Subject: Grapple saw head for 5 to 10 t carriers

Hello,

We build forestry attachments and sell them through dealers to tree-care and roadside contractors. They take trees down in pieces beside roads and power lines, with no one on the ground under the tree. For this they need a grapple saw head for excavators and telehandlers of 5 to 10 t. It holds a standing stem, saws it off and keeps hold of the cut piece while the machine lifts it away. We expect to sell 80 a year.

It must cut stems up to 400 mm, in 6 s or less, and open to at least 800 mm. The working load is 1,500 kg, with the piece hanging plumb and its centre of gravity up to 0.25 m to either side of the axis of rotation. The head must rotate without end and make a quarter turn within 4 s at full flow. If oil or current fails, it must neither drop nor turn the load. Keep it under 475 kg, and under 1.1 m high so that it stands upright in our delivery racks.

The carrier gives one one-way and one two-way oil circuit, each 30 to 60 L/min at 180 to 250 bar, and 12 V from a joystick button. Our carrier brackets have ten holes for M16 bolts: two rows of five at 66 mm pitch, the rows 416 mm apart, on a face at 45° to the axis of rotation. The head works outdoors all year, in rain, frost and sawdust. Electrical connections must meet IP65.

The works cost should stay below 12,000 euro. We are a steel fabrication shop. At this volume we can't pay for patterns, moulds or dies, and one fitter assembles each head, so keep special units and fiddly adjustments few.

Please send us a proposal.

Regards,
Product management

The designer's answer:

## What the stem does to the head

A 1,500 kg piece weighs 14.7 kN. Three load cases follow.

- **Turning:** 14.7 kN × 0.25 m = 3.7 kNm about the horizontal slew axis.
- **Overhang:** a 400 mm stem on the column has its middle about 0.68 m in front of the slew bearing, so it tips the bearing with 14.7 × 0.68 = 10 kNm.
- **Gripping:** the arms must hold the stem upright by pressure and teeth, with no oil supply.

Two circuits must serve three movements and the saw. The one-way circuit drives the saw and feeds it. The two-way circuit goes to slew or grip through a 12 V diverter. With its coil off it feeds the slew, so a lost supply leaves the grip locked.

## Choices that shape the layout

| Question | Chosen | Rejected, and why |
|---|---|---|
| Saw | 550 mm bar and chain under the arms | A disc with a 150 mm hub needs 2 × 400 + 150 = 950 mm diameter |
| Closing two arms | One 70 mm cylinder and a link | Two 50 mm cylinders have the same area (3,927 against 3,848 mm²), but need a second lock valve and something to keep the arms in step |
| Rotation | Worm slew drive, 78:1 | A 6:1 pinion drive needs 4,800 / 6 = 800 Nm at the motor, and a brake |
| Returning the bar | Air, when saw flow stops | Oil return needs a reversing valve, and the saw circuit runs one way |
| Structure | Welded plate | Castings need patterns, which 80 heads a year can't pay for |

The single cylinder and the common outline of both decks are the main answers to the cost aim.

## Holding a trunk against teeth

The column is 140 mm wide and carries seven toothed strips. An upper support carries seven more. The lowest and highest strips are 549 mm apart, a long base against a leaning stem. With this support the head is 975 mm high, inside the height limit.

The pivots are 300 mm left and 180 mm right of the column's middle. On the right this keeps the deck clear of the sprocket, whose screw is reached from above. The left arm is 164 mm high outside and passes between the right arm's plates, which are 196 mm apart. The open tips are about 935 mm apart.

The cylinder gives 3,848 mm² × 25 MPa = 96 kN. Its lever about the right pivot is 137 to 170 mm over the stroke, so 13 to 16 kNm is shared by the arms. A lock valve on the barrel keeps the oil in. Its shock valves open at 280 bar, which makes 108 kN the peak for the pins:

- Left main pin, 49.9 mm: 54 kN × 116 mm / 12,200 mm³ = 513 MPa.
- Lever pin, 44.9 mm: 54 kN × 66 mm / 8,890 mm³ = 401 MPa.

Both leave out the link's pull, which acts against the cylinder. The bar yields at 650 MPa, so mild steel is no option here. The lever pin's margin is 650 / 401 = 1.62, where lifting gear asks about 1.5. A 40 mm pin would reach 571 MPa and leave only 1.14. The link pin shares the 45 mm size and its bushes. The main pins have no room to grow in their hubs, and the same bar would leave them 650 / 513 = 1.27. They are made of 34CrNiMo6, which yields at 800 MPa: 800 / 513 = 1.56.

## Turning without end

The drive is rated at 4.8 kNm against the 3.7 kNm needed. A 160 cc motor at 60 L/min runs at 375 rpm, or 29°/s after 78:1. The worm holds itself, and a lock valve on the motor backs it up.

Sixteen M16 bolts on a 270 mm circle join the frame to the ring, and sixteen on 175 mm join the drive to the mount. The smaller circle is the worse one. The stem hangs 0.74 m in front of it, which makes 10.9 kNm and loads the worst bolt with 4 × 10.9 kNm / (16 × 0.175 m) = 15.6 kN, little for class 10.9.

A five-way rotary union in the ring's bore carries saw pressure, return, drain and both grip lines. Rubber-padded flats keep its sleeve from turning, and hoses reach it in loops so that it can float.

## Getting the chain through 400 mm

The saw swings about its own sprocket, so chain tension doesn't change during the cut. From that axis the far side of a 400 mm stem is 667 mm away. The chain's cutters reach 680 mm.

A 6 cc motor gives 24 Nm at 250 bar and 5,000 to 10,000 rpm. Eleven teeth move 226 mm of chain a turn, so it runs at 19 to 38 m/s.

A 35 mm cylinder with a 20 mm rod pulls the bar through 92°. Oil at 40 bar on 648 mm² works against air at 10 to 13 bar on 962 mm². This leaves 1.3 to 1.6 kN, or about 90 to 160 Nm at the bar. When flow stops, the air pushes the bar home and the oil leaves through a 1.2 mm jet.

Chain oil passes the pivot in a groove between two O-rings, so no hose swings with the bar.

## Materials and making

| Pieces | Material | Process, and what it asks |
|---|---|---|
| Decks, column, teeth, most guard walls | Wear steel 450 HB | Laser and press brake; wide bend radii |
| Arm plates, link | Wear steel 450 HB | Plasma, the link also bent; hub holes 1.5 mm larger than their spigots, bores finished later |
| Slew plate, mount plate | S355; wear steel | Laser, weld, then mill the drive's seat |
| Webs, lid, covers | S355 | Laser, with bends in the hose and valve covers; tapped holes in the webs |
| Hubs, bosses, eyes, barrels | S355 | Turned; main bores finished in line after welding |
| Pins | 42CrMo4; main pins 34CrNiMo6 | Turned from quenched and tempered bar, ground |
| Pivot bushes | 16MnCr5 | Turned, case hardened, ground |
| Spindle, swing hub | C45 | Turned |
| Manifold | S355 | Milled, drilled, reamed |

Slew drive, motors, valves, union, bar, chain, oil pump, air reservoir and load plate are bought. Painted weldments keep their fits masked.

## One fitter's order of work

1. Weld, machine and paint the mount, frame, arms and guard; press in bushes and pin wipers.
2. Bolt the slew drive to the mount, then the frame to the ring and the upper support to the frame. Glue the load plate to the support's back.
3. Pin the right arm, slide in the cylinder, then add the left arm with its link. Shim packs take up the welding tolerance.
4. Build the saw in its guard on the bench. Screw the lid under the lower deck, and hang the guard below it with five M10 and three M12 bolts.
5. Add the air reservoir, the adapter plate and the flow regulator, connect hoses, grease, tension the chain, charge the air and set the reliefs.

For service, the belly plate unscrews and, once the sprocket is off, the saw motor comes out from below. Two bolts free the bar. Guards surround the hub grease nipples.

## Check against the brief

- **400 mm cut:** met, with about 13 mm to spare at the far side.
- **Cut in 6 s:** to be tested; 2 to 5 s is the estimate.
- **Opening 800 mm:** met, about 935 mm.
- **1,500 kg:** to be tested. The left main pin, the lever pin and the slew bolts hold by calculation, but the other pins, the arms, the link and the slew drive's tilting rating are still to be proved. So is the grip: with an estimated 50 kN over three contacts, teeth and friction must carry 14.7 / 50, about 0.3.
- **Offset 0.25 m:** met; 4,800 / 14,700 = 0.33 m. A heavy stem swung toward level passes this, so the rating holds for a plumb stem only. Such a stem could break the drive and swing down, so a load plate on the back of the upper support, which faces the cab, limits leaning and level pieces. With the middle 1 m to the side of the slew axis the drive holds 4,800 / (9.81 × 1) = 489 kg, and the plate allows 480 kg; at 2 m it allows 240 kg. That leaves only 2%, and at 0.5 m only 1%, for the head's own weight, which also loads the drive when the head leans; its moment has to be worked out, and the plate's figures lowered if it is more.
- **Endless rotation, quarter turn in 4 s:** met, 3.1 s at 60 L/min.
- **Load held on failure:** met by layout against dropping and for lost oil, with lock valves on grip and slew and a self-locking worm; leakage is to be tested. Missed in one case: if the current fails while the operator is working the grip, the diverter sends that flow to the slew, and the head turns until the lever is released. A diverter that rests shut without current must replace it, with a second switched 12 V line from the joystick. Whether the carriers can give that line, and where the second coil and its hoses find room on the mount, has to be worked out.
- **475 kg:** met, 411 kg specified; the sum of the pieces, about 425 kg, is also inside.
- **Carriers of 5 to 10 t:** not shown. Head and piece weigh 425 + 1,500 = 1,925 kg, which each carrier's load chart must allow at the reach used.
- **Height 1.1 m:** met, 975 mm.
- **Supply and bracket:** met for both circuits' flow and pressure and the ten-hole pattern. Open: the saw motor's case drain needs a fifth, pressureless line to the carrier's tank. The brief names none, so the buyer has to say whether the carriers have one. Missed for the 12 V: the one line from the button can't serve the new diverter. The M16×60 bolts are only long enough for the adapter plate, so a bracket on top of it goes on with bolts longer by its own thickness.
- **IP65:** met at the coil's plug and the supply socket; the new diverter's plugs and its three-pole socket must match them. Frame and guard are open and need cleaning.
- **80 a year without patterns, moulds or dies:** met; the made pieces are cut, bent, turned or milled.
- **12,000 euro:** not costed; prices of the bought units and the shop's hours have to be added up before release. One grip cylinder, common decks and bought drives serve it.
- **One fitter, few adjustments:** met in part. Shims at the pivots and the sprocket, chain tension, air charge and valve settings remain.
- **Outdoor work all year:** to be tested; wipers and grease protect the arms' pivots.

The carrier's setting alone must not decide chain speed: above 64 L/min the chain passes its usual limit of 40 m/s and can break and fly. A regulator at the saw line's inlet is therefore set to 60 L/min within 5%, so that at most 63 L/min passes. Two hazards stay open: no sensor reports that the bar is home, and the chain has no brake. Before release the head needs a bar-home signal that can pass the endless rotation, and a chain brake or a risk assessment that shows the chain safe without one.

## Before a stem hangs beside a road

The diverter that rests shut and the bar-home signal aren't yet in the model that follows. They hold up the release, as does the open question of the chain brake.

design.py (build123d, millimetres) builds the pieces and their assembly, and ends with product, the parts list, where each made piece names the folder of its shop programs. Its other words: bodies: what moves as one, the first standing still; joins: how the copies of a body hold; joints: a tree, each at 0 in the pose drawn; stops: copies that meet at the end of a range; loops: pins that close a linkage; couples: gears, screws, belts and cables; cables: drawn only; order: each copy with the way it comes from, and how far; show: about six seconds of the product at work; stands: false if it is held, hung or bolted down; mounted: what a wall, door or bench holds; carries: the load of its use; yearly: how many are made in a year; spec: the ratings, loads, sizes and flows of such a product; drives: what moves each axis; tools: tool points with their payload; unit: two parts of one bought reducer or screw. Part 1 of 4:

FILE: design.py
"""Forestry grapple saw head, 400 mm cut, with a worm rotator.

z runs up the stem, y from the column's face toward the carrier, x across from the middle of the column.
"""
import math
from functools import cache

from build123d import *


def sin(a): return math.sin(math.radians(a))
def cos(a): return math.cos(math.radians(a))
def tan(a): return math.tan(math.radians(a))
def polar(centre, r, a): return (centre[0] + r * cos(a), centre[1] + r * sin(a))
def heading(a, b): return math.degrees(math.atan2(b[1] - a[1], b[0] - a[0]))
def level(angle): return Vector(cos(angle), sin(angle), 0)


# ---------------------------------------------------------------- sizes
# Plate and tube are the nearest in stock
T3, T5, T6, T8, T10, T13, T16, T19, T25, T32 = 3.04, 4.76, 6.35, 7.94, 9.53, 12.7, 15.88, 19.05, 25.4, 31.75
HUB_D, HUB_BORE = 76.2, 53.975
# Threads: major diameter and pitch; ports to ISO 228
COARSE = {6: 1, 8: 1.25, 10: 1.5, 12: 1.75, 16: 2}
G18, G14, G38, G12, G34 = (9.728, 0.907), (13.157, 1.337), (16.662, 1.337), (20.955, 1.814), (26.441, 1.814)
UNF78, M8_FINE = (22.225, 1.814), (8, 1)  # 7/8-14 UNF, for cartridge valves
STUD_L = {G18: 8, G14: 12, G38: 12, G12: 14, G34: 16}  # stud ends to ISO 1179
PLUG_HEAD = {G18: (14, 4, 5), G14: (19, 5, 6)}  # collar, its height and the key of a screw plug to ISO 1179, form E
CLEAR = {6: 6.6, 8: 9, 10: 11, 12: 13.5, 16: 17.5}
WASHER_T, SHIMS = 3, 2  # ISO 7089 16; the nominal height of a pack of shims, chosen at assembly

# Frame
AXIS_Z = 468  # slew axis, and the middle of the grip
FRAME_H = 300
DECK_LOW, DECK_HIGH = AXIS_Z - FRAME_H / 2, AXIS_Z + FRAME_H / 2
FRAME_BOTTOM, FRAME_TOP = DECK_LOW - T10, DECK_HIGH + T10
FRAME_REAR, DECK_BEND_R = 385, 30
DECK_LEFT, TONGUE_HALF, NOTCH_HALF, NOTCH_Y = -388, 136, 152, 338  # a flat tongue between the decks' tabs
UNION_PORT_Y, DECK_SLOT = 364, (92, 32)  # for the saw's hoses
LEFT_PIVOT, RIGHT_PIVOT = (-300, 115), (180, 115)
COLUMN_W, COLUMN_D, COLUMN_INSET = 140, 110, 2
RIB_FRONT, RIB_REAR_X, RIB_H, RIB_NOSE = (-66, COLUMN_D), -120, 58, 27  # ribs from the column to the slew plate
STRIPS, STRIP_PITCH, STRIP_TEETH, STRIP_UPPER_Z = 7, 35, 6, 702
LEFT_WEB_AT, LEFT_WEB_ANGLE, LEFT_WEB_L = (-368, 170), 48, 289
LEFT_WINDOW, LEFT_COVER_SCREWS = 150, [(x, z) for x in (86, 214) for z in (-114, 114)]
RIGHT_WEB_AT, RIGHT_WEB_ANGLE, RIGHT_WEB_L = (231, 331), 109, 54
RIGHT_COVER_SCREWS = [(25, z) for z in (-112, 0, 112)]
TOP_COVER_SCREWS = [(200, 328), (-165, 300), (-60, 215)]
BOSS_SPIGOT, FLAG_REACH, FLAGS = 66, 52, [(LEFT_PIVOT, 180), (RIGHT_PIVOT, 270)]
FLAG_SCREWS = [polar(pivot, FLAG_REACH, angle) for pivot, angle in FLAGS]
# Upper support
SUPPORT_Z, SUPPORT_TOP = FRAME_TOP + T10, 965
SUPPORT_D, SUPPORT_TOP_D = 188, 120
FOOT_BOLTS = [(x, y) for x in (-93, 93) for y in (55, 150)]
LOAD_PLATE, LOAD_PLATE_UP = (100, 200, 1.5), 190  # it lies sheltered between the edges of the support's sides
# Arms
LEFT_HALF, RIGHT_HALF, LEFT_HUB_HALF, RIGHT_HUB_HALF = 82, 130, 122, 132
LEFT_GAP, RIGHT_GAP = LEFT_HALF - T32, RIGHT_HALF - T32
HUB_SPIGOT, POST_D, POST_SPIGOT, LEVER_BOSS_D, LEVER_SPIGOT, LEVER_BOSS_L = 70, 69.85, 60, 63.5, 57, 54
PLASMA_PLAY, END_FLOAT = 1.5, 0.5
LINK_ARM, LINK_ARM_ANGLE, LEVER, LEVER_ANGLE = 135, 222, 170, 136
LINK_PIN, LEVER_PIN = polar(LEFT_PIVOT, LINK_ARM, LINK_ARM_ANGLE), polar(RIGHT_PIVOT, LEVER, LEVER_ANGLE)
GRIP_RANGE, LEFT_RANGE = 66, 96.4
MAIN_PIN, MAIN_BUSH, MAIN_BUSH_L = 50, 58, 45  # the pins' bar is bought quenched and tempered, 800 MPa yield for the main pins and 650 for the others
PIN_WIPER, BUSH_IN = 4, 4.5  # a wiper stands ahead of each arm bush, just under the hub's face
ARM_SEAT = BUSH_IN + MAIN_BUSH_L
SMALL_PIN, SMALL_BUSH, SMALL_BUSH_L = 45, 53, 25
PIN_PLAY, PRESS, BRONZE_PRESS = 0.1, 0.09, 0.05  # pressing takes about 0.05 of the play
GREASE_FLAT, GREASE_WIDTH, LEFT_GREASE_AT, GREASE_ANGLE = 35, 33, MAIN_BUSH_L / 2, 30
LINK_L, LINK_ANGLE = math.dist(LINK_PIN, LEVER_PIN), heading(LINK_PIN, LEVER_PIN)
LINK_COLLAR, LINK_FLOAT = 10.5, 1.5
LINK_SHANK, LINK_PRESS, LINK_PRESS_L = 45, 0.08, 70
LINK_HIGH_Z, LINK_LOW_Z = AXIS_Z + LEFT_HALF + LINK_COLLAR + LINK_FLOAT, AXIS_Z + 50.1
LINK_CRANK, LINK_CRANK_AT, LINK_BEND_R, LINK_EYE, LINK_W, LINK_BACK = 17, 125, 102, 44, 68, 26
LEVER_FLAG_ANGLE, LINK_GREASE_ANGLES, BASE_GREASE_ANGLE = -10, (90, -50), 150
STEM = (-44, -213)  # the middle of a 400 mm stem in the grip
# Cylinders, along their axes from the base pin
GRIP_SHORT = math.dist(LEFT_PIVOT, LEVER_PIN)
GRIP_STROKE = math.dist(LEFT_PIVOT, polar(RIGHT_PIVOT, LEVER, LEVER_ANGLE - GRIP_RANGE)) - GRIP_SHORT
GRIP_ANGLE = heading(LEFT_PIVOT, LEVER_PIN)
ROD_EYE_D, ROD_EYE_BORE, ROD_EYE_LOW, EYE_HALF = 76.2, 47.625, -75.5, 49.75
SAW, SAW_HOME, SAW_RANGE = (305, 97), 183, 92
CRANK, CRANK_ANGLE, FEED_BASE = 108, 58, (-70, 112)
CRANK_PIN = polar(SAW, CRANK, CRANK_ANGLE)
FEED_LONG, FEED_ANGLE = math.dist(FEED_BASE, CRANK_PIN), heading(FEED_BASE, CRANK_PIN)
FEED_SHORT = math.dist(FEED_BASE, polar(SAW, CRANK, CRANK_ANGLE + SAW_RANGE))
FEED_STROKE = FEED_LONG - FEED_SHORT
FEED_EYE_D, FEED_EYE_H, FEED_BUSH, POST_PIN, POST_SHOULDER = 31.75, 23.6, 20, 16, 21


class Ram:
    """The sizes of a welded cylinder with a screwed gland."""

    def __init__(self, **sizes):
        vars(self).update(sizes)
        self.mouth = self.base_flat + self.cap
        self.floor = self.mouth + self.spigot
        self.piston_at = self.floor + 0.1
        self.gland_at = self.piston_at + self.piston + self.stroke + 0.1
        self.end = self.gland_at + self.nose + self.seal_land + self.relief + self.thread_l
        self.rod_at = self.piston_at + self.piston - self.stud
        self.rod_end = self.short - self.eye_flat
        self.ports = (self.floor + self.step - 3.5, self.gland_at + 4)


# Housings, as root diameter and width: piston seal to ISO 7425-1, guide rings to ISO 10766, the grip's rod seal to ISO 5597, wiper to ISO 6195 A
GRIP = Ram(bore=70, tube=82.55, rod=40, short=GRIP_SHORT, stroke=GRIP_STROKE, base_flat=34, eye_flat=32, cap=8, spigot=6, piston=47, stud=30, step=14,
           nose=12, seal_land=14, relief=4, thread=74, thread_l=14, flange=7, rod_thread=(24, 2), cord=3, port_flat=39.5,
           piston_seal=(59, 4.2), piston_guide=(65, 9.7), rod_guide=(45, 9.7), rod_seal=(48, 6.3), wiper=(48, 5))
FEED = Ram(bore=35, tube=44.45, rod=20, short=FEED_SHORT, stroke=FEED_STROKE, base_flat=13.5, eye_flat=13.5, cap=7, spigot=4, piston=33, stud=18, step=14,
           nose=12, seal_land=10, relief=4, thread=38, thread_l=11, flange=6, rod_thread=(12, 1.75), cord=2.5, port_flat=20.8,
           piston_seal=(27.5, 3.2), piston_guide=(31.9, 4), rod_guide=(23.1, 4), rod_seal=(26, 5.5), wiper=(28, 5))
GLAND_PITCH, GLAND_DEPTH, PORT_BOSS_L = 1.5, 1.6, 16
GUIDE_GAP, WIPER_WALL = 0.4, 2  # the guide rings keep the iron off barrel and rod by this much on the diameter
GUIDE_PLAY = 0.12  # on the diameter; it leaves the PTFE room in the cold
WELD_BEVEL, ROOT_FACE = 30, 0.5  # a 60 degree vee through the barrel's wall, fused into the cap's spigot
SQUEEZE, GROOVE = 0.2, 1.25  # an O-ring's squeeze and groove width, in cord diameters
# Slew drive, 78:1
PLATE_Y, RECESS = FRAME_REAR + T10, 2
RING_Y, WORM_Y, MOUNT_Y, WORM_CD, SLEW_RATIO = PLATE_Y + T19 - RECESS, 470, 525, 199.5, 78
RING_PILOT, RACEWAY, HOUSING_D = 300, 222.5, 380
BASE_PILOT, BASE_RECESS_BORE, BASE_RELIEF = 230, 130, 1  # the housing stands on its pilot alone
RING_BOLTS = [polar((0, 0), 135, 11.25 + 22.5 * k) for k in range(16)]  # 16 on 270
BASE_BOLTS = [polar((0, 0), 87.5, 11.25 + 22.5 * k) for k in range(16)]  # 16 on 175
UNION_BORE, UNION_FLAT, UNION_PAD = 124, 42, 3
UNION_SCREWS = [polar((0, 0), 74, 45 + 90 * k) for k in range(4)]
SAE_A_PILOT, SAE_A_BOLTS, MOTOR_FACE = 82.55, 106.4, 163  # SAE A two-bolt flange
VALVE_SCREWS = [(72, 0), (118, 0)]
# Mount
MOUNT_HALF, MOUNT_REAR, MOUNT_LOW, MOUNT_HIGH = 180, MOUNT_Y + T19, 282, 622
RAIL_TOP, RAIL_L, RAIL_IN, RAIL_OUT, RAIL_BOLT_X, RAIL_PITCH = (552, 608), 312, 160, 230, 208, 66
RAIL_BOLTS = [RAIL_L / 2 + RAIL_PITCH * k for k in range(-2, 3)]
CHEEK_LOW, CHEEK_RISE = 286, 12
MOUNT_FIXTURE = [polar((0, 0), 150, 45 + 90 * k) for k in range(4)]  # hold the weldment while its seat is milled
BULKHEADS, REGULATOR_L = [(613, 486), (654, 433), (685, 379)], 80  # the regulator moves the pressure line's elbow out by its length
DIVERTER_Y, DIVERTER_PORT, DIVERTER_SCREWS, SOCKET_AT = 592, 18, [(-22, -24), (-22, 24)], (678, 399)
# Saw guard
LID_Z = FRAME_BOTTOM - T8
FLOOR_Z, GUARD_LEFT, GUARD_REAR, FLOOR_BEND_R, WALL_BEND_R = 140, -392, 250, 36, 20
FLOOR_TOP, GUARD_INSIDE = FLOOR_Z + T8, GUARD_REAR - T6
GUARD_SCREWS = [(x, 284) for x in (-225, -115, -5, 105, 215)]
LID_SCREWS = [(-260, 30), (40, 30)]
HOSE_BOX, HOSE_BOX_REAR, HOSE_BOX_SCREWS = (-55, 372, 74, 268), 408, [(-72, 125), (-72, 215), (125, 57), (255, 57)]  # left, right, low, high
LUG_Y, LUG_L, LUG_H, LUG_SCREWS = 15, 150, 36, (35, 90, 145)
LUG_Z = FRAME_BOTTOM - 20
POCKET_Y, POCKET_KNEE, POCKET_CORNER, POCKET_SPLAY, BELLY_SLOPE, BELLY_KNEE, BELLY_Z = -15, 252, 345, 23, 15.6, 266, 8
BELLY_GAP, BELLY_LUG, BELLY_SCREW_IN = 1, (36, 34), 19
CHAMFER, CHAMFER_L, SIDE_END, VALVE_WALL_L = 55, 120, 195, 150
SIDE_X = POCKET_CORNER + CHAMFER_L * cos(CHAMFER)
LIP_Y, SKID_Y = 2, 4  # the lip stands back from the teeth, to clear a swollen butt
# Valve box: u along the valve wall, n out from it
MANIFOLD_U, MANIFOLD_Z, MANIFOLD = 14, 82, (111, 88, 126)
MANIFOLD_FAR, MANIFOLD_TOP = MANIFOLD_U + MANIFOLD[0], MANIFOLD_Z + MANIFOLD[2]
# Cartridge cavities C-10-2 and C-10-3: the depths of the side ports, and each reamed land with its depth; the lead-ins are 30 degrees
CAVITY_MOUTH, CAVITY_THREAD, CAVITY_CORE, CAVITY_LEAD, SIDE_PORTS = 24.8, 17.5, (20.5, 21.7), 30, (18.3, 34)
TWO_WAY, THREE_WAY = [(15.875, 33.3)], [(17.463, 38), (15.875, 47.6)]
MOTOR_PORT_Z, MOTOR_PORTS, PILOT_Z, PILOT_N = 112, (37, 80), 56, 64
P_LINE, T_LINE, FEED_LINE = (PILOT_N, MOTOR_PORT_Z), (30, MANIFOLD_TOP - SIDE_PORTS[0]), (PILOT_N, 152)  # n and height
INLET_Z, BLEED_N, ORIFICE = MANIFOLD_TOP - SIDE_PORTS[1], 55, 1.2
MANIFOLD_SCREWS = [(32, 160), (82, 160), (57, 198)]
BOX_FRONT, BOX_L, BOX_TOP, BOX_D, BOX_BEND_R, FIN_U = -8, 170, 279, 88, 6, 136
BOX_WALL_SCREWS, BOX_FLOOR_SCREWS, GROMMET_HOLE, CLINCH_HOLE = [(32, 244), (62, 244)], [(57, 19), (57, 42)], 26, 8.7
# Saw unit
SEAT_D, SEAT_BORE, SPINDLE_FLANGE, MOTOR_NOSE, MOTOR_BOLTS = 177.8, 128, 12, 48, 104
MOTOR_ANGLE, SAW_PORTS_Z, SAW_DRAIN_Z, SAW_DRAIN_ANGLE = 290, (56, 102), 80, 215  # the motor's ports look away from the manifold, so that its hoses lie in loops
SPINDLE_SCREWS = [polar((0, 0), 77, 25 + 60 * k) for k in range(6)]
SWING_Z, SWING_HUB_D, SWING_HUB_BORE, SWING_HUB_H, BEARING = 215, 133.35, 88.9, 54, (65, 100, 18)  # bearing 6013
SWING_SCREWS, SWING_DOWELS = [polar((0, 0), 58.5, 60 * k) for k in range(6)], [polar((0, 0), 58.5, a) for a in (90, 270)]
DOWEL_FIT, DOWEL_SLOT = 8.03, 10  # the first dowel stands in a milled slot that points at the second
# Chain oil passes the pivot in a groove between two O-rings, and rises through hub, swing plate and slide
JOURNAL, OIL_Z, OIL_RINGS_Z, OIL_CORD, OIL_PORT_Z, OIL_PORT_ANGLE, OIL_RISER, HUB_OIL = 90, 170, (165, 175), 2.5, 154, 170, 33, (58, -20)
SWING_T, SLIDE_T = 12, 15  # ground on both faces
SLIDE_Z = SWING_Z + SWING_T
BAR_Z = SLIDE_Z + SLIDE_T
CHAIN_Z, FEED_Z = BAR_Z + T6 / 2, (FLOOR_TOP + SWING_Z) / 2
CLAMP_AT, BAR_PEG, SLIDE_HALF, SLIDE_START, TENSION_TRAVEL = 120, 20, 36, 42, 8
CLAMP_BOLTS, SLIDE_END = (CLAMP_AT - 18, CLAMP_AT + 18), CLAMP_AT + 60
TENSION_LUG = SLIDE_END + TENSION_TRAVEL
TENSION_SCREW, TENSION_UP, TENSION_LUG_DOWN = 6, 6, 7  # the screw's size; its axis and the lug's foot, from the swing plate's top
BAR_L, BAR_HALF, BAR_TAIL, SPROCKET_R, GAUGE, CHAIN_PITCH = 550, 55, 50, 36, 1.6, 10.26  # 0.404 in chain on 11 teeth
NOSE = CLAMP_AT + BAR_L - SPROCKET_R
SPROCKET_H, CATCHER_H, SAW_SHAFT = 10, 33, 20
TANK_X, TANK_Y, TANK_Z, TANK = -218, 141, 191, (180, 152.4, 76.2)
TANK_OUTLET, TANK_GLASS, TANK_FILLER = (-54, 12), (30, -12), (-45, 14)
NECK_L, NECK_R, NECK_ANGLE, NECK_RUN = 34, 25, 45, 44  # the filler's mouth stands above the tank, outside the guard
TANK_WALL, TANK_CORNER, TANK_FOOT, TANK_FOOT_HOLES = 3.2, 6, 22, (-45, 45)
AIR_X, AIR_Z, AIR_D, AIR_L, AIR_STAND, AIR_FEET = 149, 230, 70, 248, 42, (-72, 72)  # reservoir that returns the bar, behind the guard
AIR_VALVE, AIR_SAFETY, AIR_HOSE_X, AIR_EAR, AIR_EAR_T = 90, -100, -28, -45, 4
PUMP_AT, PUMP_H, PUMP_GRIP, PUMP_SCREWS, PUMP_NIPPLE = (150, 84), 62, 52, [(-18, 18), (18, 18)], T8 + 18

X, Y, Z = Vector(1, 0, 0), Vector(0, 1, 0), Vector(0, 0, 1)
SIDES = (-1, 1)
ALONG_Y = Plane((0, 0, 0), x_dir=X, z_dir=Y)
VALVE_WALL = Plane((SIDE_X, SIDE_END, 0), x_dir=(-sin(CHAMFER), cos(CHAMFER), 0), z_dir=(cos(CHAMFER), sin(CHAMFER), 0))  # x: u, y: height, z: n
SLANT = Plane((0, *RAIL_TOP), x_dir=-X, z_dir=(0, 1, 1))  # the rails' underside; y runs up the slope


# ---------------------------------------------------------------- features
def contour(*corners):
    """A closed outline. (x, y) is a corner, (x, y, r) a rounded one, ("via", x, y) a point on an arc between its neighbours."""
    spots = [Vector(*c[1:]) if c[0] == "via" else Vector(*c[:2]) for c in corners]
    path = []
    for k, c in enumerate(corners):
        if c[0] != "via" and len(c) == 3:
            a, b = (spots[k - 1] - spots[k]).normalized(), (spots[(k + 1) % len(spots)] - spots[k]).normalized()
            half = a.get_angle(b) / 2
            path += [(spots[k] + a * (c[2] / tan(half)), False), (spots[k] + (a + b).normalized() * (c[2] / sin(half) - c[2]), True), (spots[k] + b * (c[2] / tan(half)), False)]
        else:
            path.append((spots[k], c[0] == "via"))
    edges = []
    for k, (p, via) in enumerate(path):
        q, next_via = path[(k + 1) % len(path)]
        if via:
            edges.append(Edge.make_three_point_arc(path[k - 1][0], p, q))
        elif not next_via and (q - p).length > 1e-6:
            edges.append(Edge.make_line(p, q))
    face = Face(Wire(edges))
    return face if face.normal_at().Z > 0 else -face


def teeth(a, b, count, height):
    """Corners of flat-topped teeth on the right of the line from a to b."""
    step, way = math.dist(a, b) / count, heading(a, b)
    return [polar(polar(a, (k + f) * step, way), h, way - 90) for k in range(count) for f, h in ((0, 0), (0.28, height), (0.72, height))] + [b]


def touch(centre, r, point, side):
    """Where a line from the point touches the circle."""
    return polar(centre, r, heading(centre, point) + side * math.degrees(math.acos(r / math.dist(centre, point))))


def blend(corner, r):
    fillet(vertices().sort_by_distance((*corner, 0))[0], r)


def holes(d, *centres):
    with Locations(*centres):
        Circle(d / 2, mode=Mode.SUBTRACT)


def slots(length, width, *centres, rotation=0):
    with Locations(*centres):
        SlotOverall(length, width, rotation=rotation, mode=Mode.SUBTRACT)


def turn(*profile, at=Plane.XY, mode=Mode.ADD):
    """Revolves a profile of (diameter, height) about the plane's normal."""
    section = Plane(at.origin, x_dir=at.x_dir, z_dir=-at.y_dir) * contour(*[(d / 2, z) for d, z in profile])
    revolve(section, Axis(at.origin, at.z_dir), mode=mode)


def sleeve(outer, bore, z0, z1, c=0):
    """The profile of a ring or a pin, its edges broken by c."""
    inside = [(bore + 2 * c, z1), (bore, z1 - c), (bore, z0 + c), (bore + 2 * c, z0)] if bore else [(0, z1), (0, z0)]
    return [(outer - 2 * c, z0), (outer, z0 + c), (outer, z1 - c), (outer - 2 * c, z1), *inside]


def facing(at, way):
    return Plane(Vector(at), z_dir=Vector(way))


def stub(at, way, d, length, bore=0, mode=Mode.ADD):
    turn(*sleeve(d, bore, 0, length), at=facing(at, way), mode=mode)


def block(x0, x1, y0, y1, z0, z1, r=0, mode=Mode.ADD):
    extrude(Pos(0, 0, z0) * contour(*[(*c, r) if r else c for c in ((x0, y0), (x1, y0), (x1, y1), (x0, y1))]), z1 - z0, mode=mode)


def hexagon(flats, z0, z1, at=Plane.XY, mode=Mode.ADD):
    """A hexagon; on the outside its corners are turned off at 45 degrees."""
    prism = Solid.extrude(Pos(0, 0, z0) * contour(*[polar((0, 0), flats / 2 / cos(30), 60 * k) for k in range(6)]), (0, 0, z1 - z0))
    if mode == Mode.ADD:
        c, r = flats * 0.06, flats / 2 / cos(30) + 0.05
        prism &= Solid.revolve(Plane.XZ * contour((0, z0), (r - c, z0), (r, z0 + c), (r, z1 - c), (r - c, z1), (0, z1)), 360, Axis.Z)
    add(at * prism, mode=mode)


def drilled(at, along, d, depth, through=False):
    return dict(at=tuple(at), along=tuple(along), d=d, depth=depth, through=through)


def tapped(at, along, size, length, through=False):
    """size: a metric coarse diameter, or (diameter, pitch)."""
    major, pitch = size if isinstance(size, tuple) else (size, COARSE[size])
    core = round(major - pitch + 0.01, 1) if major < 14 else round(2 * (major - pitch)) / 2
    return dict(drilled(at, along, core, length if through else length + 3.5 * pitch, through), tap=major, pitch=pitch, length=length)


def drill(*bores):
    for b in bores:
        tip = 0 if b["through"] or b.get("flat") else b["d"] / 2 / tan(59)
        thread = [(b["tap"], 0), (b["tap"], b["length"])] if "tap" in b else [(b["d"], 0)]
        core = [] if "tap" in b and b["through"] else [(b["d"], thread[-1][1]), (b["d"], b["depth"])]
        turn((0, 0), *thread, *core, (0, b["depth"] + tip), at=facing(b["at"], b["along"]), mode=Mode.SUBTRACT)


def down(size, spots, t):
    """Tapped holes right through a plate."""
    return [tapped((*p, t), -Z, size, t, True) for p in spots]


def allowance(angle, r, t):
    return math.radians(abs(angle)) * (r + k_factor(r, t) * t)


def k_factor(r, t):
    return 0.38 if r <= t else 0.43 if r <= 3 * t else 0.5


def bend(a, b, angle, r, t):
    return {"from": a, "to": b, "angle": angle, "radius": r, "k": k_factor(r, t)}


def fold(blank, t, base, bends):
    """Folds a flat blank along its bend lines."""
    zones = []
    for b in bends:
        p, q = Vector(b["from"]), Vector(b["to"])
        half = Z.cross(q - p).normalized() * (allowance(b["angle"], b["radius"], t) / 2)
        zones.append((b, p, q, half, contour(*[(v.X, v.Y) for v in (p - half, q - half, q + half, p + half)])))
    flats, solids = list(blank.cut(*[z[-1] for z in zones]).faces()), []

    def grow(face, place):
        flats.remove(face)
        solids.append(place * Solid.extrude(face, Z * t))
        for zone in [z for z in zones if z[-1].distance_to(face) < 1e-4 and face.distance_to(Edge.make_line(z[1] + (z[2] - z[1]) * 0.01, z[2] - (z[2] - z[1]) * 0.01)) < z[3].length + 1e-4]:
            zones.remove(zone)
            b, p, q, half, strip = zone
            out = half if face.distance_to(Edge.make_line(p - half, q - half)) < 1e-4 else -half
            along = (q - p).normalized()
            axis = Axis(p - out + Z * (t + b["radius"] if b["angle"] > 0 else -b["radius"]), out.cross(Z) * b["angle"])
            for piece in blank.intersect(strip).faces():
                reach = [(Vector(v) - p).dot(along) for v in piece.vertices()]
                u, v = p - out + along * min(reach), p - out + along * max(reach)
                solids.append(place * Solid.revolve(Face(Wire.make_polygon([u, v, v + Z * t, u + Z * t])), abs(b["angle"]), axis))
            swing = Location(axis.position) * Location((0, 0, 0), axis.direction, abs(b["angle"])) * Location(-axis.position - out * 2)
            for leg in [f for f in flats if f.distance_to(Edge.make_line(p + out + along * 0.1, q + out - along * 0.1)) < 1e-4]:
                grow(leg, place * swing)

    grow(next(f for f in flats if f.is_inside((*base, 0))), Location())
    add(solids[0].fuse(*solids[1:], tol=1e-4).clean())


def plate(outline, t, bores=()):
    with BuildPart() as part:
        extrude(outline, t, dir=Z)
        drill(*bores)
    return part.part


def sheet(flat, bores=()):
    with BuildPart() as part:
        fold(*flat)
        drill(*bores)
    return part.part


def turned(*profile):
    with BuildPart() as part:
        turn(*profile)
    return part.part


# ---------------------------------------------------------------- mount
MOUNT_PLATE_HOLES = [drilled((*p, T19), -Z, CLEAR[8], T19, True) for p in MOUNT_FIXTURE]


def make_mount_plate():
    with BuildPart() as part:
        with BuildSketch():
            add(contour(*[(x, z - AXIS_Z, 12) for x, z in ((-MOUNT_HALF, MOUNT_LOW), (MOUNT_HALF, MOUNT_LOW), (MOUNT_HALF, MOUNT_HIGH), (-MOUNT_HALF, MOUNT_HIGH))]))
            holes(CLEAR[16], *BASE_BOLTS)
            # Two flats, padded with rubber, keep the union's sleeve from turning
            flat = UNION_FLAT + UNION_PAD
            x = math.sqrt((UNION_BORE / 2) ** 2 - flat ** 2)
            add(contour((x, -flat), ("via", UNION_BORE / 2, 0), (x, flat), (-x, flat), ("via", -UNION_BORE / 2, 0), (-x, -flat)), mode=Mode.SUBTRACT)
        extrude(amount=T19)
        turn(*sleeve(BASE_PILOT + 0.1, BASE_RECESS_BORE, T19 - RECESS, T19), mode=Mode.SUBTRACT)  # seat and pilot of the slew drive, milled after welding
        drill(*MOUNT_PLATE_HOLES)
    return part.part


def cheek():
    slant = sum(RAIL_TOP)
    run = (slant - MOUNT_REAR - CHEEK_LOW) / (1 + tan(CHEEK_RISE))
    return contour((MOUNT_REAR, CHEEK_LOW), (MOUNT_REAR + run, CHEEK_LOW + run * tan(CHEEK_RISE), 10), RAIL_TOP, (MOUNT_REAR, RAIL_TOP[1]))


def make_right_cheek():
    with BuildSketch() as s:
        add(cheek())
        holes(22.5, *BULKHEADS)
    return plate(s.sketch, T13)


def make_left_cheek():
    with BuildSketch() as s:
        add(cheek())
        holes(22.5, *[(DIVERTER_Y + 12, AXIS_Z + z) for z in (-DIVERTER_PORT, DIVERTER_PORT)])
        holes(CLEAR[8], *[(DIVERTER_Y + y, AXIS_Z + z) for y, z in DIVERTER_SCREWS])
    return plate(s.sketch, T13, LEFT_CHEEK_HOLES)


LEFT_CHEEK_HOLES = down((16, 1.5), [SOCKET_AT], T13)


def make_mount_floor():
    with BuildSketch() as s:
        Rectangle(2 * (MOUNT_HALF - T13), 240, align=(Align.CENTER, Align.MIN))
        with Locations((0, 115)):
            RectangleRounded(210, 150, 40, mode=Mode.SUBTRACT)  # hand hole and drain
    return plate(s.sketch, T6)


def make_mount_rail():
    with BuildSketch() as s:
        RectangleRounded(RAIL_OUT - RAIL_IN, RAIL_L, 8, align=(Align.MIN, Align.MAX))
        holes(CLEAR[16], *[(RAIL_BOLT_X - RAIL_IN, -y) for y in RAIL_BOLTS])
    return plate(s.sketch, T13)


def make_adapter_plate():
    with BuildSketch() as s:
        add(contour((-RAIL_OUT, 0, 8), (-RAIL_OUT, -RAIL_L, 8), (RAIL_OUT, -RAIL_L, 8), (RAIL_OUT, 0, 8),
                    (RAIL_IN, 0, 8), (RAIL_IN, -85, 20), (-RAIL_IN, -85, 20), (-RAIL_IN, 0, 8)))  # notch for the slew hoses
        holes(CLEAR[16], *[(x, -y) for x in (-RAIL_BOLT_X, RAIL_BOLT_X) for y in RAIL_BOLTS])
    return plate(s.sketch, T16)


# ---------------------------------------------------------------- frame
def flag_outline(grow=0):
    """A pin's flag; its screw lies toward -x."""
    screw, large, small = (-FLAG_REACH, 0), 36 + grow, 13 + grow
    lean = math.degrees(math.asin((large - small) / FLAG_REACH))
    return contour(polar((0, 0), large, 90 + lean), polar(screw, small, 90 + lean), ("via", -FLAG_REACH - small, 0), polar(screw, small, -90 - lean), polar((0, 0), large, -90 - lean), ("via", large, 0))


def flat_deck(way):
    """Both decks have one outline: a serrated vee in front; at the rear a tongue, and two tabs that fold toward the other deck, all welded to the slew plate."""
    start, arc = FRAME_REAR - DECK_BEND_R, allowance(90, DECK_BEND_R, T10)
    end, half = start + arc + FRAME_H / 2 - DECK_BEND_R - 0.5, COLUMN_W / 2
    notch = [(NOTCH_HALF, end), (NOTCH_HALF, NOTCH_Y, 7), (TONGUE_HALF, NOTCH_Y, 7), (TONGUE_HALF, PLATE_Y)]
    with BuildSketch() as s:
        add(contour((DECK_LEFT, -38, 8), *teeth((-332, -46), (-half - 4, T10), 13, 5), *teeth((half + 4, T10), (212, -20), 7, 5), (250, 0, 30), (250, 325, 20), (232, start - 2),
                    (232, end), *notch, *[(-c[0], *c[1:]) for c in notch[::-1]], (-218, end), (-218, start - 2), (DECK_LEFT, 165, 20)))
        holes(BOSS_SPIGOT + 0.4, LEFT_PIVOT, RIGHT_PIVOT)
        if way < 0:
            add(Pos(*LEVER_PIN) * Rot(0, 0, LEVER_FLAG_ANGLE - 180) * flag_outline(2), mode=Mode.SUBTRACT)  # way in for the lever pin
            holes(CLEAR[16], *FOOT_BOLTS)
            slots(130, 64, (0, 322))  # way in to the union, under the top cover
        else:
            holes(40, LEVER_PIN)  # way in for the lever pin's screw
            slots(*DECK_SLOT, (0, UNION_PORT_Y))
            holes(CLEAR[10], *GUARD_SCREWS)
    return s.sketch, T10, (0, 100), [bend((a, start + arc / 2), (b, start + arc / 2), 90 * way, DECK_BEND_R, T10) for a, b in ((-218, -NOTCH_HALF), (NOTCH_HALF, 232))]


LOWER_DECK_HOLES = down(8, LID_SCREWS, T10)
UPPER_DECK_HOLES = down(8, FLAG_SCREWS + TOP_COVER_SCREWS, T10)


def make_lower_deck():
    return sheet(flat_deck(1), LOWER_DECK_HOLES)


def make_upper_deck():
    return sheet(flat_deck(-1), UPPER_DECK_HOLES)


SLEW_PLATE_HOLES, RECESS_BORE = down(10, UNION_SCREWS, T19), 222


def make_slew_plate():
    h = FRAME_H / 2 + T10
    with BuildPart() as part:
        with BuildSketch():
            add(contour(*[(x * a, y * b, 10) for a, b, flip in ((1, 1, 1), (-1, 1, -1), (-1, -1, 1), (1, -1, -1)) for x, y in [(200, 115), (140, h)][::flip]]))
            holes(CLEAR[16], *RING_BOLTS)
            holes(UNION_BORE + 0.1, (0, 0))
        extrude(amount=T19)
        turn(*sleeve(RING_PILOT + 0.1, RECESS_BORE, T19 - RECESS, T19), mode=Mode.SUBTRACT)  # seat and pilot of the slew ring
        drill(*SLEW_PLATE_HOLES)
    return part.part


LEFT_WEB_HOLES, RIGHT_WEB_HOLES = down(8, LEFT_COVER_SCREWS, T8), down(8, RIGHT_COVER_SCREWS, T8)


def make_left_web():
    h = FRAME_H / 2
    with BuildSketch() as s:
        add(contour((0, -h), (LEFT_WEB_L - 41, -h), (LEFT_WEB_L, DECK_BEND_R - h), (LEFT_WEB_L, h - DECK_BEND_R), (LEFT_WEB_L - 41, h), (0, h)))
        with Locations((LEFT_WINDOW, 0)):
            RectangleRounded(102, 218, 48, mode=Mode.SUBTRACT)
    return plate(s.sketch, T8, LEFT_WEB_HOLES)


def make_left_cover():
    with BuildSketch() as s:
        with Locations((LEFT_WINDOW, 0)):
            RectangleRounded(156, 258, 14)
        holes(CLEAR[8], *LEFT_COVER_SCREWS)
    return plate(s.sketch, T3)


def make_right_web():
    h = FRAME_H / 2
    with BuildSketch() as s:
        add(contour((0, -h), (22, -h), (RIGHT_WEB_L, DECK_BEND_R - h), (RIGHT_WEB_L, h - DECK_BEND_R), (22, h), (0, h)))
        slots(76, 24, (25, -56), (25, 56), rotation=90)
    return plate(s.sketch, T8, RIGHT_WEB_HOLES)


def make_right_cover():
    with BuildSketch() as s:
        with Locations((25, 0)):
            RectangleRounded(42, 254, 12)
        holes(CLEAR[8], *RIGHT_COVER_SCREWS)
    return plate(s.sketch, T3)


def make_top_cover():
    with BuildSketch() as s:
        add(contour((-185, 197, 12), (150, 197, 12), (222, 300, 12), (222, 350, 12), (NOTCH_HALF, 392, 12), (-NOTCH_HALF, 392, 12), (-185, 345, 12)))
        holes(CLEAR[8], *TOP_COVER_SCREWS)
    return plate(s.sketch, T3)


def make_column_face():
    with BuildSketch() as s:
        Rectangle(COLUMN_W, FRAME_TOP - FRAME_BOTTOM)
    return plate(s.sketch, T10)


def make_column_side():
    h = FRAME_H / 2  # cut away for the link and the cylinder
    return plate(contour((T10, -h), (COLUMN_D, -h), (COLUMN_D, -82, 8), (26, -82, 14), (26, 40, 60), (18, 80, 60), (18, h - RIB_NOSE, 5), (COLUMN_D, h - RIB_NOSE, 3), (COLUMN_D, h), (T10, h)), T16)


RIB_ANGLE = heading(RIB_FRONT, (RIB_REAR_X, PLATE_Y))


def make_deck_rib():
    length = math.dist(RIB_FRONT, (RIB_REAR_X, PLATE_Y)) - T13 * tan(RIB_ANGLE - 90)  # low in front, where the link passes
    return plate(contour((0, 0), (length, 0), (length, RIB_H), (85, RIB_H, 60), (12, RIB_NOSE, 25), (0, RIB_NOSE)), T13)


def make_tooth_strip():
    half = COLUMN_W / 2 - COLUMN_INSET
    return plate(contour((half, 0), (-half, 0), *teeth((-half, -7), (half, -7), STRIP_TEETH, 6)), T10)


def pivot_boss(height):
    """Its spigot stands in the deck; it is bored in line with its fellow after welding."""
    return turned((BOSS_SPIGOT - 2, -T10), (BOSS_SPIGOT, 1 - T10), (BOSS_SPIGOT, 0), (HUB_D, 0), (HUB_D, height - 1), (HUB_D - 2, height),
                  (MAIN_PIN + 2, height), (MAIN_PIN, height - 1), (MAIN_PIN, 1 - T10), (MAIN_PIN + 2, -T10))


def make_left_boss():
    return pivot_boss(FRAME_H / 2 - LEFT_HUB_HALF - END_FLOAT - T3 - SHIMS)


def make_right_boss():
    return pivot_boss(FRAME_H / 2 - RIGHT_HUB_HALF - END_FLOAT - T3 - SHIMS)


GUARD_LUG_HOLES = down(12, [(y - LUG_Y, LUG_Z - FRAME_BOTTOM) for y in LUG_SCREWS], T16)


def make_guard_lug():
    return plate(contour((0, 0), (0, -LUG_H, 6), (LUG_L, -LUG_H, 6), (LUG_L, 0)), T16, GUARD_LUG_HOLES)


# ---------------------------------------------------------------- upper support
def make_support_foot():
    with BuildSketch() as s:
        add(contour((-COLUMN_W / 2, 0), (COLUMN_W / 2, 0), (111, 20, 10), (111, 195, 15), (-111, 195, 15), (-111, 20, 10)))
        holes(CLEAR[16], *FOOT_BOLTS)
        holes(80, (0, 95))
    return plate(s.sketch, T10)


def make_support_face():
    with BuildSketch() as s:
        Rectangle(COLUMN_W, SUPPORT_TOP - SUPPORT_Z, align=(Align.CENTER, Align.MIN))
    return plate(s.sketch, T10)


def make_support_side():
    h = SUPPORT_TOP - SUPPORT_Z
    return plate(contour((T10, 0), (SUPPORT_D, 0), (SUPPORT_TOP_D, h), (T10, h)), T8)


SUPPORT_LEAN = heading((0, 0), (SUPPORT_TOP - SUPPORT_Z, SUPPORT_D - SUPPORT_TOP_D))


def make_support_back():
    with BuildSketch() as s:
        Rectangle(COLUMN_W - 2 * COLUMN_INSET - 2 * T8, (SUPPORT_TOP - SUPPORT_Z - T5 * sin(SUPPORT_LEAN)) / cos(SUPPORT_LEAN), align=(Align.CENTER, Align.MIN))
    return plate(s.sketch, T5)


def make_support_cap():
    right = [*teeth((COLUMN_W / 2 + 2, 0), (174, -38), 5, 6), (174, 70, 15), (92, 195, 15)]
    return plate(contour(*right, *[(-c[0], *c[1:]) for c in right[::-1]]), T10)


# ---------------------------------------------------------------- arms, link and pins
def make_left_arm_plate():
    """Its end is hooked, so that the arms draw a 400 mm stem onto the column at 32 degrees or more a side."""
    eye, inner, outer, tip = 55, (-85, -148), (-145, -53), [(-327, -516), (-342, -517)]
    with BuildSketch() as s:
        add(contour(touch((0, 0), eye, inner, 1), inner, ("via", -305, -330), *tip, ("via", -350, -258), outer,
                    touch((0, 0), eye, outer, -1), ("via", *polar((0, 0), eye, 45))))
        blend(inner, 80)
        blend(outer, 120)
        for corner in tip:
            blend(corner, 5)
        holes(HUB_SPIGOT + PLASMA_PLAY, (0, 0))
        holes(POST_SPIGOT + PLASMA_PLAY, polar((0, 0), LINK_ARM, LINK_ARM_ANGLE))
    return plate(s.sketch, T32)


LEVER_FLAG_SCREW = polar(polar((0, 0), LEVER, LEVER_ANGLE), FLAG_REACH, LEVER_FLAG_ANGLE)
RIGHT_ARM_HOLES = [tapped((*LEVER_FLAG_SCREW, T32), -Z, 8, 14)]


def make_right_arm_plate():
    eye, pin, inner, outer, tip = 48, polar((0, 0), LEVER, LEVER_ANGLE), (-52, -58), (76, 40), [(128, -467), (141, -473)]
    with BuildSketch() as s:
        add(contour(touch(pin, eye, inner, -1), inner, ("via", 84, -168), (139, -300), ("via", 145, -384), *tip, ("via", 205, -212), outer,
                    touch(pin, eye, outer, 1), ("via", *polar(pin, eye, LEVER_ANGLE))))
        blend(inner, 60)
        for corner in tip:
            blend(corner, 5)
        holes(HUB_SPIGOT + PLASMA_PLAY, (0, 0))
        holes(LEVER_SPIGOT + PLASMA_PLAY, pin)
    return plate(s.sketch, T32, RIGHT_ARM_HOLES)


def seat(bore, length, raw, z, way):
    """The profile of a bush's seat, from its mouth at z inward."""
    return [(bore + 2, z), (bore, z + way), (bore, z + way * length), (raw, z + way * length)]


def grease_flat(z):
    block(GREASE_FLAT, HUB_D, -HUB_D, HUB_D, z - GREASE_WIDTH / 2, z + GREASE_WIDTH / 2, mode=Mode.SUBTRACT)


LEFT_HUB_L = LEFT_HUB_HALF - LEFT_GAP
LEFT_HUB_HOLES, RIGHT_HUB_HOLES = [[tapped((GREASE_FLAT, 0, z), -X, 6, GREASE_FLAT - bore / 2 + 0.3, True)] for z, bore in ((LEFT_GREASE_AT, MAIN_BUSH), (0, HUB_BORE))]


def make_left_hub():
    shoulder = LEFT_HUB_L - T32
    with BuildPart() as part:
        turn((HUB_D - 2, 0), (HUB_D, 1), (HUB_D, shoulder), (HUB_SPIGOT, shoulder), (HUB_SPIGOT, LEFT_HUB_L - 1), (HUB_SPIGOT - 2, LEFT_HUB_L),
             (HUB_BORE, LEFT_HUB_L), *seat(MAIN_BUSH, ARM_SEAT, HUB_BORE, 0, 1)[::-1])
        grease_flat(LEFT_GREASE_AT)
        drill(*LEFT_HUB_HOLES)
    return part.part


def make_right_hub():
    h = RIGHT_HUB_HALF
    with BuildPart() as part:
        turn((HUB_SPIGOT - 2, -h), (HUB_SPIGOT, 1 - h), (HUB_SPIGOT, -RIGHT_GAP), (HUB_D, -RIGHT_GAP), (HUB_D, RIGHT_GAP), (HUB_SPIGOT, RIGHT_GAP), (HUB_SPIGOT, h - 1), (HUB_SPIGOT - 2, h),
             *seat(MAIN_BUSH, ARM_SEAT, HUB_BORE, h, -1), *seat(MAIN_BUSH, ARM_SEAT, HUB_BORE, -h, 1)[::-1])
        grease_flat(0)
        drill(*RIGHT_HUB_HOLES)
    return part.part


def make_grease_guard():
    return turned((31.75, 0), (31.75, 17), (27.75, 19), (21, 19), (19, 18), (19, 0))


POST_BORE = 41.275


def make_link_post():
    h = LEFT_HALF
    return turned((POST_SPIGOT - 2, -h), (POST_SPIGOT, 1 - h), (POST_SPIGOT, -LEFT_GAP), (POST_D, -LEFT_GAP), (POST_D, LEFT_GAP), (POST_SPIGOT, LEFT_GAP), (POST_SPIGOT, h - 1), (POST_SPIGOT - 2, h),
                  *seat(LINK_SHANK, LINK_PRESS_L + 2, POST_BORE, h, -1), (POST_BORE, -h))


def make_lever_boss():
    return turned((LEVER_SPIGOT - 2, 0), (LEVER_SPIGOT, 1), (LEVER_SPIGOT, T32), (LEVER_BOSS_D, T32), (LEVER_BOSS_D, LEVER_BOSS_L - 1), (LEVER_BOSS_D - 2, LEVER_BOSS_L),
                  *sleeve(0, SMALL_PIN, 0, LEVER_BOSS_L, 1)[4:])


LINK_DROP = LINK_HIGH_Z - LINK_LOW_Z


def flat_link():
    """It bows round the left hub, and is cranked down under the right arm's upper plate."""
    arc, mid, eye = allowance(LINK_CRANK, LINK_BEND_R, T25), LINK_BEND_R + T25 / 2, LINK_EYE
    slope = (LINK_DROP - 2 * mid * (1 - cos(LINK_CRANK))) / sin(LINK_CRANK)
    straight = LINK_CRANK_AT + 2 * arc + slope
    far = (LINK_L + straight - LINK_CRANK_AT - 2 * mid * sin(LINK_CRANK) - slope * cos(LINK_CRANK), 0)
    bends = [(LINK_CRANK_AT + arc / 2, 0, -LINK_CRANK), (straight - arc / 2, LINK_BACK, LINK_CRANK)]  # middle, rear edge and angle; past the hub the shank returns to the line of its pins
    front, back = [[(x + s * (arc / 2 + 16), y - w) for x, y, _ in bends for s in SIDES] for w in (LINK_W, 0)]
    with BuildSketch() as s:
        add(contour((-45, -LINK_W, 45), *[(*c, 60) for c in front[1:]], touch(far, eye, front[-1], 1), ("via", far[0] + eye, 0), touch(far, eye, back[-1], -1),
                    *[(*c, 40) for c in back[::-1]], (30, eye, 30), (-45, eye, 35)))
    return s.sketch, T25, (0, 0), [bend((x, y - LINK_W), (x, y), a, LINK_BEND_R, T25) for x, y, a in bends]


LINK_EYES = [(0, 0, T25), (LINK_L, 0, T25 - LINK_DROP)]


LINK_GREASE = [tapped(Vector(p) + level(a) * LINK_EYE - Z * T25 / 2, -level(a), 6, LINK_EYE - SMALL_BUSH / 2 + 0.3, True) for p, a in zip(LINK_EYES, LINK_GREASE_ANGLES)]


def make_link():
    return sheet(flat_link(), [drilled(p, -Z, SMALL_BUSH, T25, True) for p in LINK_EYES] + LINK_GREASE)


MAIN_PIN_L = SUPPORT_Z + 2 - FRAME_BOTTOM - 1


def make_main_pin():
    d = MAIN_PIN - PIN_PLAY
    return turned((0, 0), (d - 3, 0), (d, 3), (d, MAIN_PIN_L - 1), (d - 2, MAIN_PIN_L), (0, MAIN_PIN_L))


def make_pin_flag():
    with BuildSketch() as s:
        add(flag_outline())
        holes(MAIN_PIN + 0.3, (0, 0))
        holes(CLEAR[8], (-FLAG_REACH, 0))
    return plate(s.sketch, T10)


LINK_PIN_TOP, PIN_ROOT = LINK_COLLAR + T25 + 2 * LINK_FLOAT, 0.8
LINK_PIN_HOLES = [tapped((0, 0, LINK_PIN_TOP), -Z, 10, 20)]


def make_link_pin():
    d, tight, c = SMALL_PIN - PIN_PLAY, LINK_SHANK + LINK_PRESS, PIN_ROOT
    with BuildPart() as part:
        turn((0, -LINK_PRESS_L), (tight - 2, -LINK_PRESS_L), (tight, 3 - LINK_PRESS_L), (tight, -c), (tight + 2 * c, 0), (63.5, 0), (63.5, LINK_COLLAR),
             (d + 2 * c, LINK_COLLAR), (d, LINK_COLLAR + c), (d, LINK_PIN_TOP - 1), (d - 2, LINK_PIN_TOP), (0, LINK_PIN_TOP))
        drill(*LINK_PIN_HOLES)
    return part.part


LEVER_PIN_L = 2 * RIGHT_HALF + END_FLOAT  # its cap clamps the pin, not the arm
LEVER_PIN_HOLES = [tapped((0, 0, -LEVER_PIN_L), Z, 10, 20)]


def make_lever_pin():
    """A flag is welded on its head, so that it turns with the arm and runs only in the bushes."""
    d, head, top = SMALL_PIN - PIN_PLAY, MAIN_PIN - PIN_PLAY, T10 + 2
    with BuildPart() as part:
        turn((0, -LEVER_PIN_L), (d - 3, -LEVER_PIN_L), (d, 3 - LEVER_PIN_L), (d, -PIN_ROOT), (d + 2 * PIN_ROOT, 0), (head, 0), (head, top - 1), (head - 2, top), (0, top))
        drill(*LEVER_PIN_HOLES)
    return part.part


def washer_plate(outer, bore, t):
    with BuildSketch() as s:
        Circle(outer / 2)
        holes(bore, (0, 0))
    return plate(s.sketch, t)


def make_pin_cap():
    return washer_plate(56, CLEAR[10], T5)


def make_thrust_washer():
    return washer_plate(HUB_D, MAIN_PIN + 0.5, T3)


def make_pivot_shims():
    return washer_plate(75, MAIN_PIN + 0.5, SHIMS)  # they set the arm's end float, whatever the plates and welds add up to


def bush_hole(outer, bore, length):
    return drilled((outer / 2, 0, length / 2), -X, 3, (outer - bore) / 2 + 0.2, True)


def pivot_bush(outer, bore, length, channel):
    with BuildPart() as part:
        turn(*sleeve(outer + PRESS, bore, 0, length, 0.6))
        turn(*sleeve(outer + 1, outer - 1.2, (length - channel) / 2, (length + channel) / 2), mode=Mode.SUBTRACT)  # leads the grease round to its hole
        drill(bush_hole(outer, bore, length))
    return part.part


def make_main_bush(): return pivot_bush(MAIN_BUSH, MAIN_PIN, MAIN_BUSH_L, 10)
def make_small_bush(): return pivot_bush(SMALL_BUSH, SMALL_PIN, SMALL_BUSH_L, 4)


def make_pin_wiper():
    """Its lip is drawn free and looks outward: old grease gets out, water and sawdust don't get in."""
    lip, rim = MAIN_PIN - 0.6, MAIN_BUSH + 0.2
    return turned((lip, 0), (lip + 1.6, 0), (lip + 4, 2), (rim - 3, 2), (rim - 3, 0), (rim, 0), (rim, PIN_WIPER), (lip + 2.6, PIN_WIPER), (lip, 0.5))


# ---------------------------------------------------------------- cylinders; z is the distance from the base pin, retracted
def groove(land, root, width, z):
    """A groove, going up from z."""
    return [(land, z), (root, z), (root, z + width), (land, z + width)]


def o_groove(bore, cord):
    """Root and width of an O-ring's groove in a shaft."""
    return bore - 2 * cord * (1 - SQUEEZE), GROOVE * cord


def weld_vee(ram):
    """The vee's root, and half its width at the top."""
    root = ram.bore + 2 * ROOT_FACE
    return root, (ram.tube - root) / 2 * tan(WELD_BEVEL)


def barrel_ports(ram):
    return [drilled((ram.port_flat, 0, z), -X, 6, ram.port_flat - ram.bore / 2 + 0.6, True) for z in ram.ports]


def barrel(ram):
    thread, (root, vee) = ram.end - ram.thread_l - ram.relief, weld_vee(ram)
    with BuildPart() as part:
        turn((root, ram.mouth), (ram.tube, ram.mouth + vee), (ram.tube, ram.end), (ram.thread, ram.end), (ram.thread, thread), (ram.thread - GLAND_DEPTH, thread), (ram.bore, thread - 2.5), (ram.bore, ram.mouth))
        for z in ram.ports:
            block(ram.port_flat, ram.tube, -ram.tube, ram.tube, z - 13, z + 13, mode=Mode.SUBTRACT)
        drill(*barrel_ports(ram))
    return part.part


def cap(ram):
    root, vee = weld_vee(ram)
    return turned((0, ram.base_flat), (ram.tube - 4, ram.base_flat), (ram.tube, ram.base_flat + 2), (ram.tube, ram.mouth - vee), (root, ram.mouth),
                  (ram.bore - 0.2, ram.mouth), (ram.bore - 0.2, ram.floor - 0.5), (ram.bore - 1.2, ram.floor), (0, ram.floor))


def piston_places(ram):
    """Where the grooves of guide ring, seal and guide ring begin."""
    low, high = ram.piston_at + ram.step, ram.piston_at + ram.piston
    return low + 2, (low + high - ram.piston_seal[1]) / 2, high - 2 - ram.piston_guide[1]

def gland_places(ram):
    """Where the grooves of the two guide rings, the rod seal, the wiper and the O-ring outside begin."""
    wiper = ram.end + ram.flange - WIPER_WALL - ram.wiper[1]
    seal = wiper - 4.7 - ram.rod_seal[1]
    return ram.gland_at + 3, seal - 3 - ram.rod_guide[1], seal, wiper, ram.gland_at + ram.nose + 2.5


def piston_thread(ram):
    """Blind and flat-bottomed, so that no oil passes the seal along it."""
    hole = tapped((0, 0, ram.piston_at + ram.piston), -Z, ram.rod_thread, ram.stud + 3)
    return dict(hole, depth=hole["length"] + 3.5)


def piston_holes(ram):
    return [drilled((0, y * ram.bore / 4, ram.piston_at), Z, ram.cord + 1.5, 2.5) for y in (-1, 1)]  # for a pin spanner


def piston(ram):
    d, z, neck, hole = ram.bore - GUIDE_GAP, ram.piston_at, ram.bore - 10, piston_thread(ram)
    top, housings = z + ram.piston, zip((ram.piston_guide, ram.piston_seal, ram.piston_guide), piston_places(ram))
    with BuildPart() as part:
        turn((0, z), (neck - 1, z), (neck, z + 0.5), (neck, z + ram.step), (d - 1, z + ram.step), (d, z + ram.step + 0.5), *[c for size, at in housings for c in groove(d, *size, at)],
             (d, top - 0.5), (d - 1, top), (hole["tap"], top), (hole["tap"], top - hole["length"]), (hole["d"], top - hole["length"]), (hole["d"], top - hole["depth"]), (0, top - hole["depth"]))
        drill(*piston_holes(ram))
    return part.part


def gland_holes(ram):
    return [drilled((0, y * (ram.tube + ram.wiper[0]) / 4, ram.end + ram.flange), -Z, ram.cord + 1.5, 2.5) for y in (-1, 1)]  # for a pin spanner


def gland(ram):
    d, z, neck, top, bore = ram.bore - 0.1, ram.gland_at, ram.bore - 8, ram.end + ram.flange, ram.rod + GUIDE_GAP
    *places, static = gland_places(ram)
    thread, root, mouth = ram.end - ram.thread_l - 2, ram.thread - 2.2, ram.rod + 2 * WIPER_WALL  # the wiper's lip comes out through the mouth
    inside = [c for size, at in zip((ram.rod_guide, ram.rod_guide, ram.rod_seal, ram.wiper), places) for c in groove(bore, *size, at)][:-1]
    with BuildPart() as part:
        turn((neck - 1, z), (neck, z + 0.5), (neck, z + ram.nose), (d - 1, z + ram.nose), (d, z + ram.nose + 0.5), *groove(d, *o_groove(ram.bore, ram.cord), static), (d, thread),
             (root, thread), (ram.thread, thread + 1.1), (ram.thread, ram.end - 3), (root, ram.end - 3), (root, ram.end), (ram.tube, ram.end), (ram.tube, top - 1), (ram.tube - 2, top),
             (mouth + 1, top), (mouth, top - 0.5), (mouth, top - WIPER_WALL), *inside[::-1], (bore, z + 0.5), (bore + 1, z))
        drill(*gland_holes(ram))
    return part.part


def rod(ram):
    (d, pitch), z = ram.rod_thread, ram.rod_at
    shoulder, root, end, bevel = z + ram.stud, d - 1.5 * pitch, ram.rod_end, ram.rod / 5  # the bevel takes the weld of its eye
    return turned((0, z), (root, z), (d, z + 0.75 * pitch), (d, shoulder - 4), (root, shoulder - 4), (root, shoulder), (ram.rod - 1.6, shoulder), (ram.rod, shoulder + 2),
                  (ram.rod, end - bevel), (ram.rod - 2 * bevel, end), (0, end))


def guide_ring(outer, inner, width):
    """A length of guide strip, cut on the slant and laid round in its groove."""
    with BuildPart() as part:
        turn(*sleeve(outer, inner, 0.1, width - 0.1))
        with Locations(Pos((outer + inner) / 4, 0, width / 2) * Rot(30, 0, 0)):
            Box(outer / 3, 1.5, 3 * width, mode=Mode.SUBTRACT)
    return part.part


def piston_guide(ram): return guide_ring(ram.bore - GUIDE_PLAY, *ram.piston_guide)
def rod_guide(ram): return guide_ring(ram.rod_guide[0], ram.rod + GUIDE_PLAY, ram.rod_guide[1])


# The seals' lips are drawn free, into what they press on
def piston_seal(ram):
    (root, width), crest = ram.piston_seal, ram.bore + (ram.bore - ram.piston_seal[0]) / 7
    return turned((root, 0.2), (ram.bore - 1, 0.2), (crest, width / 2 - 0.3), (crest, width / 2 + 0.3), (ram.bore - 1, width - 0.2), (root, width - 0.2))


def rod_seal(ram):
    root, width = ram.rod_seal
    return turned((ram.rod - 0.6, 0.6), (ram.rod + 2.6, 0.6), ((ram.rod + root) / 2, 3), (root - 2.6, 0.6), (root + 0.6, 0.6), (root, 3), (root, width), (ram.rod + 0.2, width), (ram.rod + 0.2, 3))


def wiper(ram):
    (root, width), lip = ram.wiper, ram.wiper[1] + WIPER_WALL + 1
    return turned((ram.rod + 1.5, 0.1), (root, 0.1), (root, width - 0.1), (ram.rod + 3.8, width - 0.1), (ram.rod + 1.6, lip), (ram.rod - 0.5, lip), (ram.rod + 1.5, width - 1))


def make_grip_barrel(): return barrel(GRIP)
def make_grip_cap(): return cap(GRIP)
def make_grip_piston(): return piston(GRIP)
def make_grip_gland(): return gland(GRIP)
def make_grip_rod(): return rod(GRIP)
def make_feed_barrel(): return barrel(FEED)
def make_feed_cap(): return cap(FEED)
def make_feed_piston(): return piston(FEED)
def make_feed_gland(): return gland(FEED)
def make_feed_rod(): return rod(FEED)


def eye(outer, z0, z1, inside, flat, bores=()):
    """A cylinder's eye, with a flat toward +x on which the cap or the rod is welded."""
    with BuildPart() as part:
        turn(*sleeve(outer, 0, z0, z1, 1)[:4], *inside)
        block(flat, outer, -outer, outer, z0, z1, mode=Mode.SUBTRACT)
        drill(*bores)
    return part.part


BASE_EYE_HOLES, ROD_EYE_HOLES = [[tapped(way * d / 2, -way, 6, (d - bore) / 2 + 0.3, True)] for way, d, bore in ((level(BASE_GREASE_ANGLE), HUB_D, HUB_BORE), (-Y, ROD_EYE_D, ROD_EYE_BORE))]  # for grease


def make_base_eye():
    return eye(HUB_D, -EYE_HALF, EYE_HALF, seat(MAIN_BUSH, MAIN_BUSH_L, HUB_BORE, EYE_HALF, -1) + seat(MAIN_BUSH, MAIN_BUSH_L, HUB_BORE, -EYE_HALF, 1)[::-1], GRIP.base_flat, BASE_EYE_HOLES)


def make_rod_eye():
    return eye(ROD_EYE_D, ROD_EYE_LOW, EYE_HALF, seat(SMALL_BUSH, SMALL_BUSH_L, ROD_EYE_BORE, EYE_HALF, -1) + seat(SMALL_BUSH, SMALL_BUSH_L, ROD_EYE_BORE, ROD_EYE_LOW, 1)[::-1], GRIP.eye_flat, ROD_EYE_HOLES)


def make_feed_eye():
    return eye(FEED_EYE_D, -FEED_EYE_H / 2, FEED_EYE_H / 2, sleeve(0, FEED_BUSH, -FEED_EYE_H / 2, FEED_EYE_H / 2, 0.5)[4:], FEED.base_flat)


def make_feed_bush():
    return turned(*sleeve(FEED_BUSH + BRONZE_PRESS, POST_PIN, -FEED_EYE_H / 2, FEED_EYE_H / 2, 0.4))


CLIP_Z = SWING_Z - FLOOR_TOP - POST_SHOULDER + 0.1
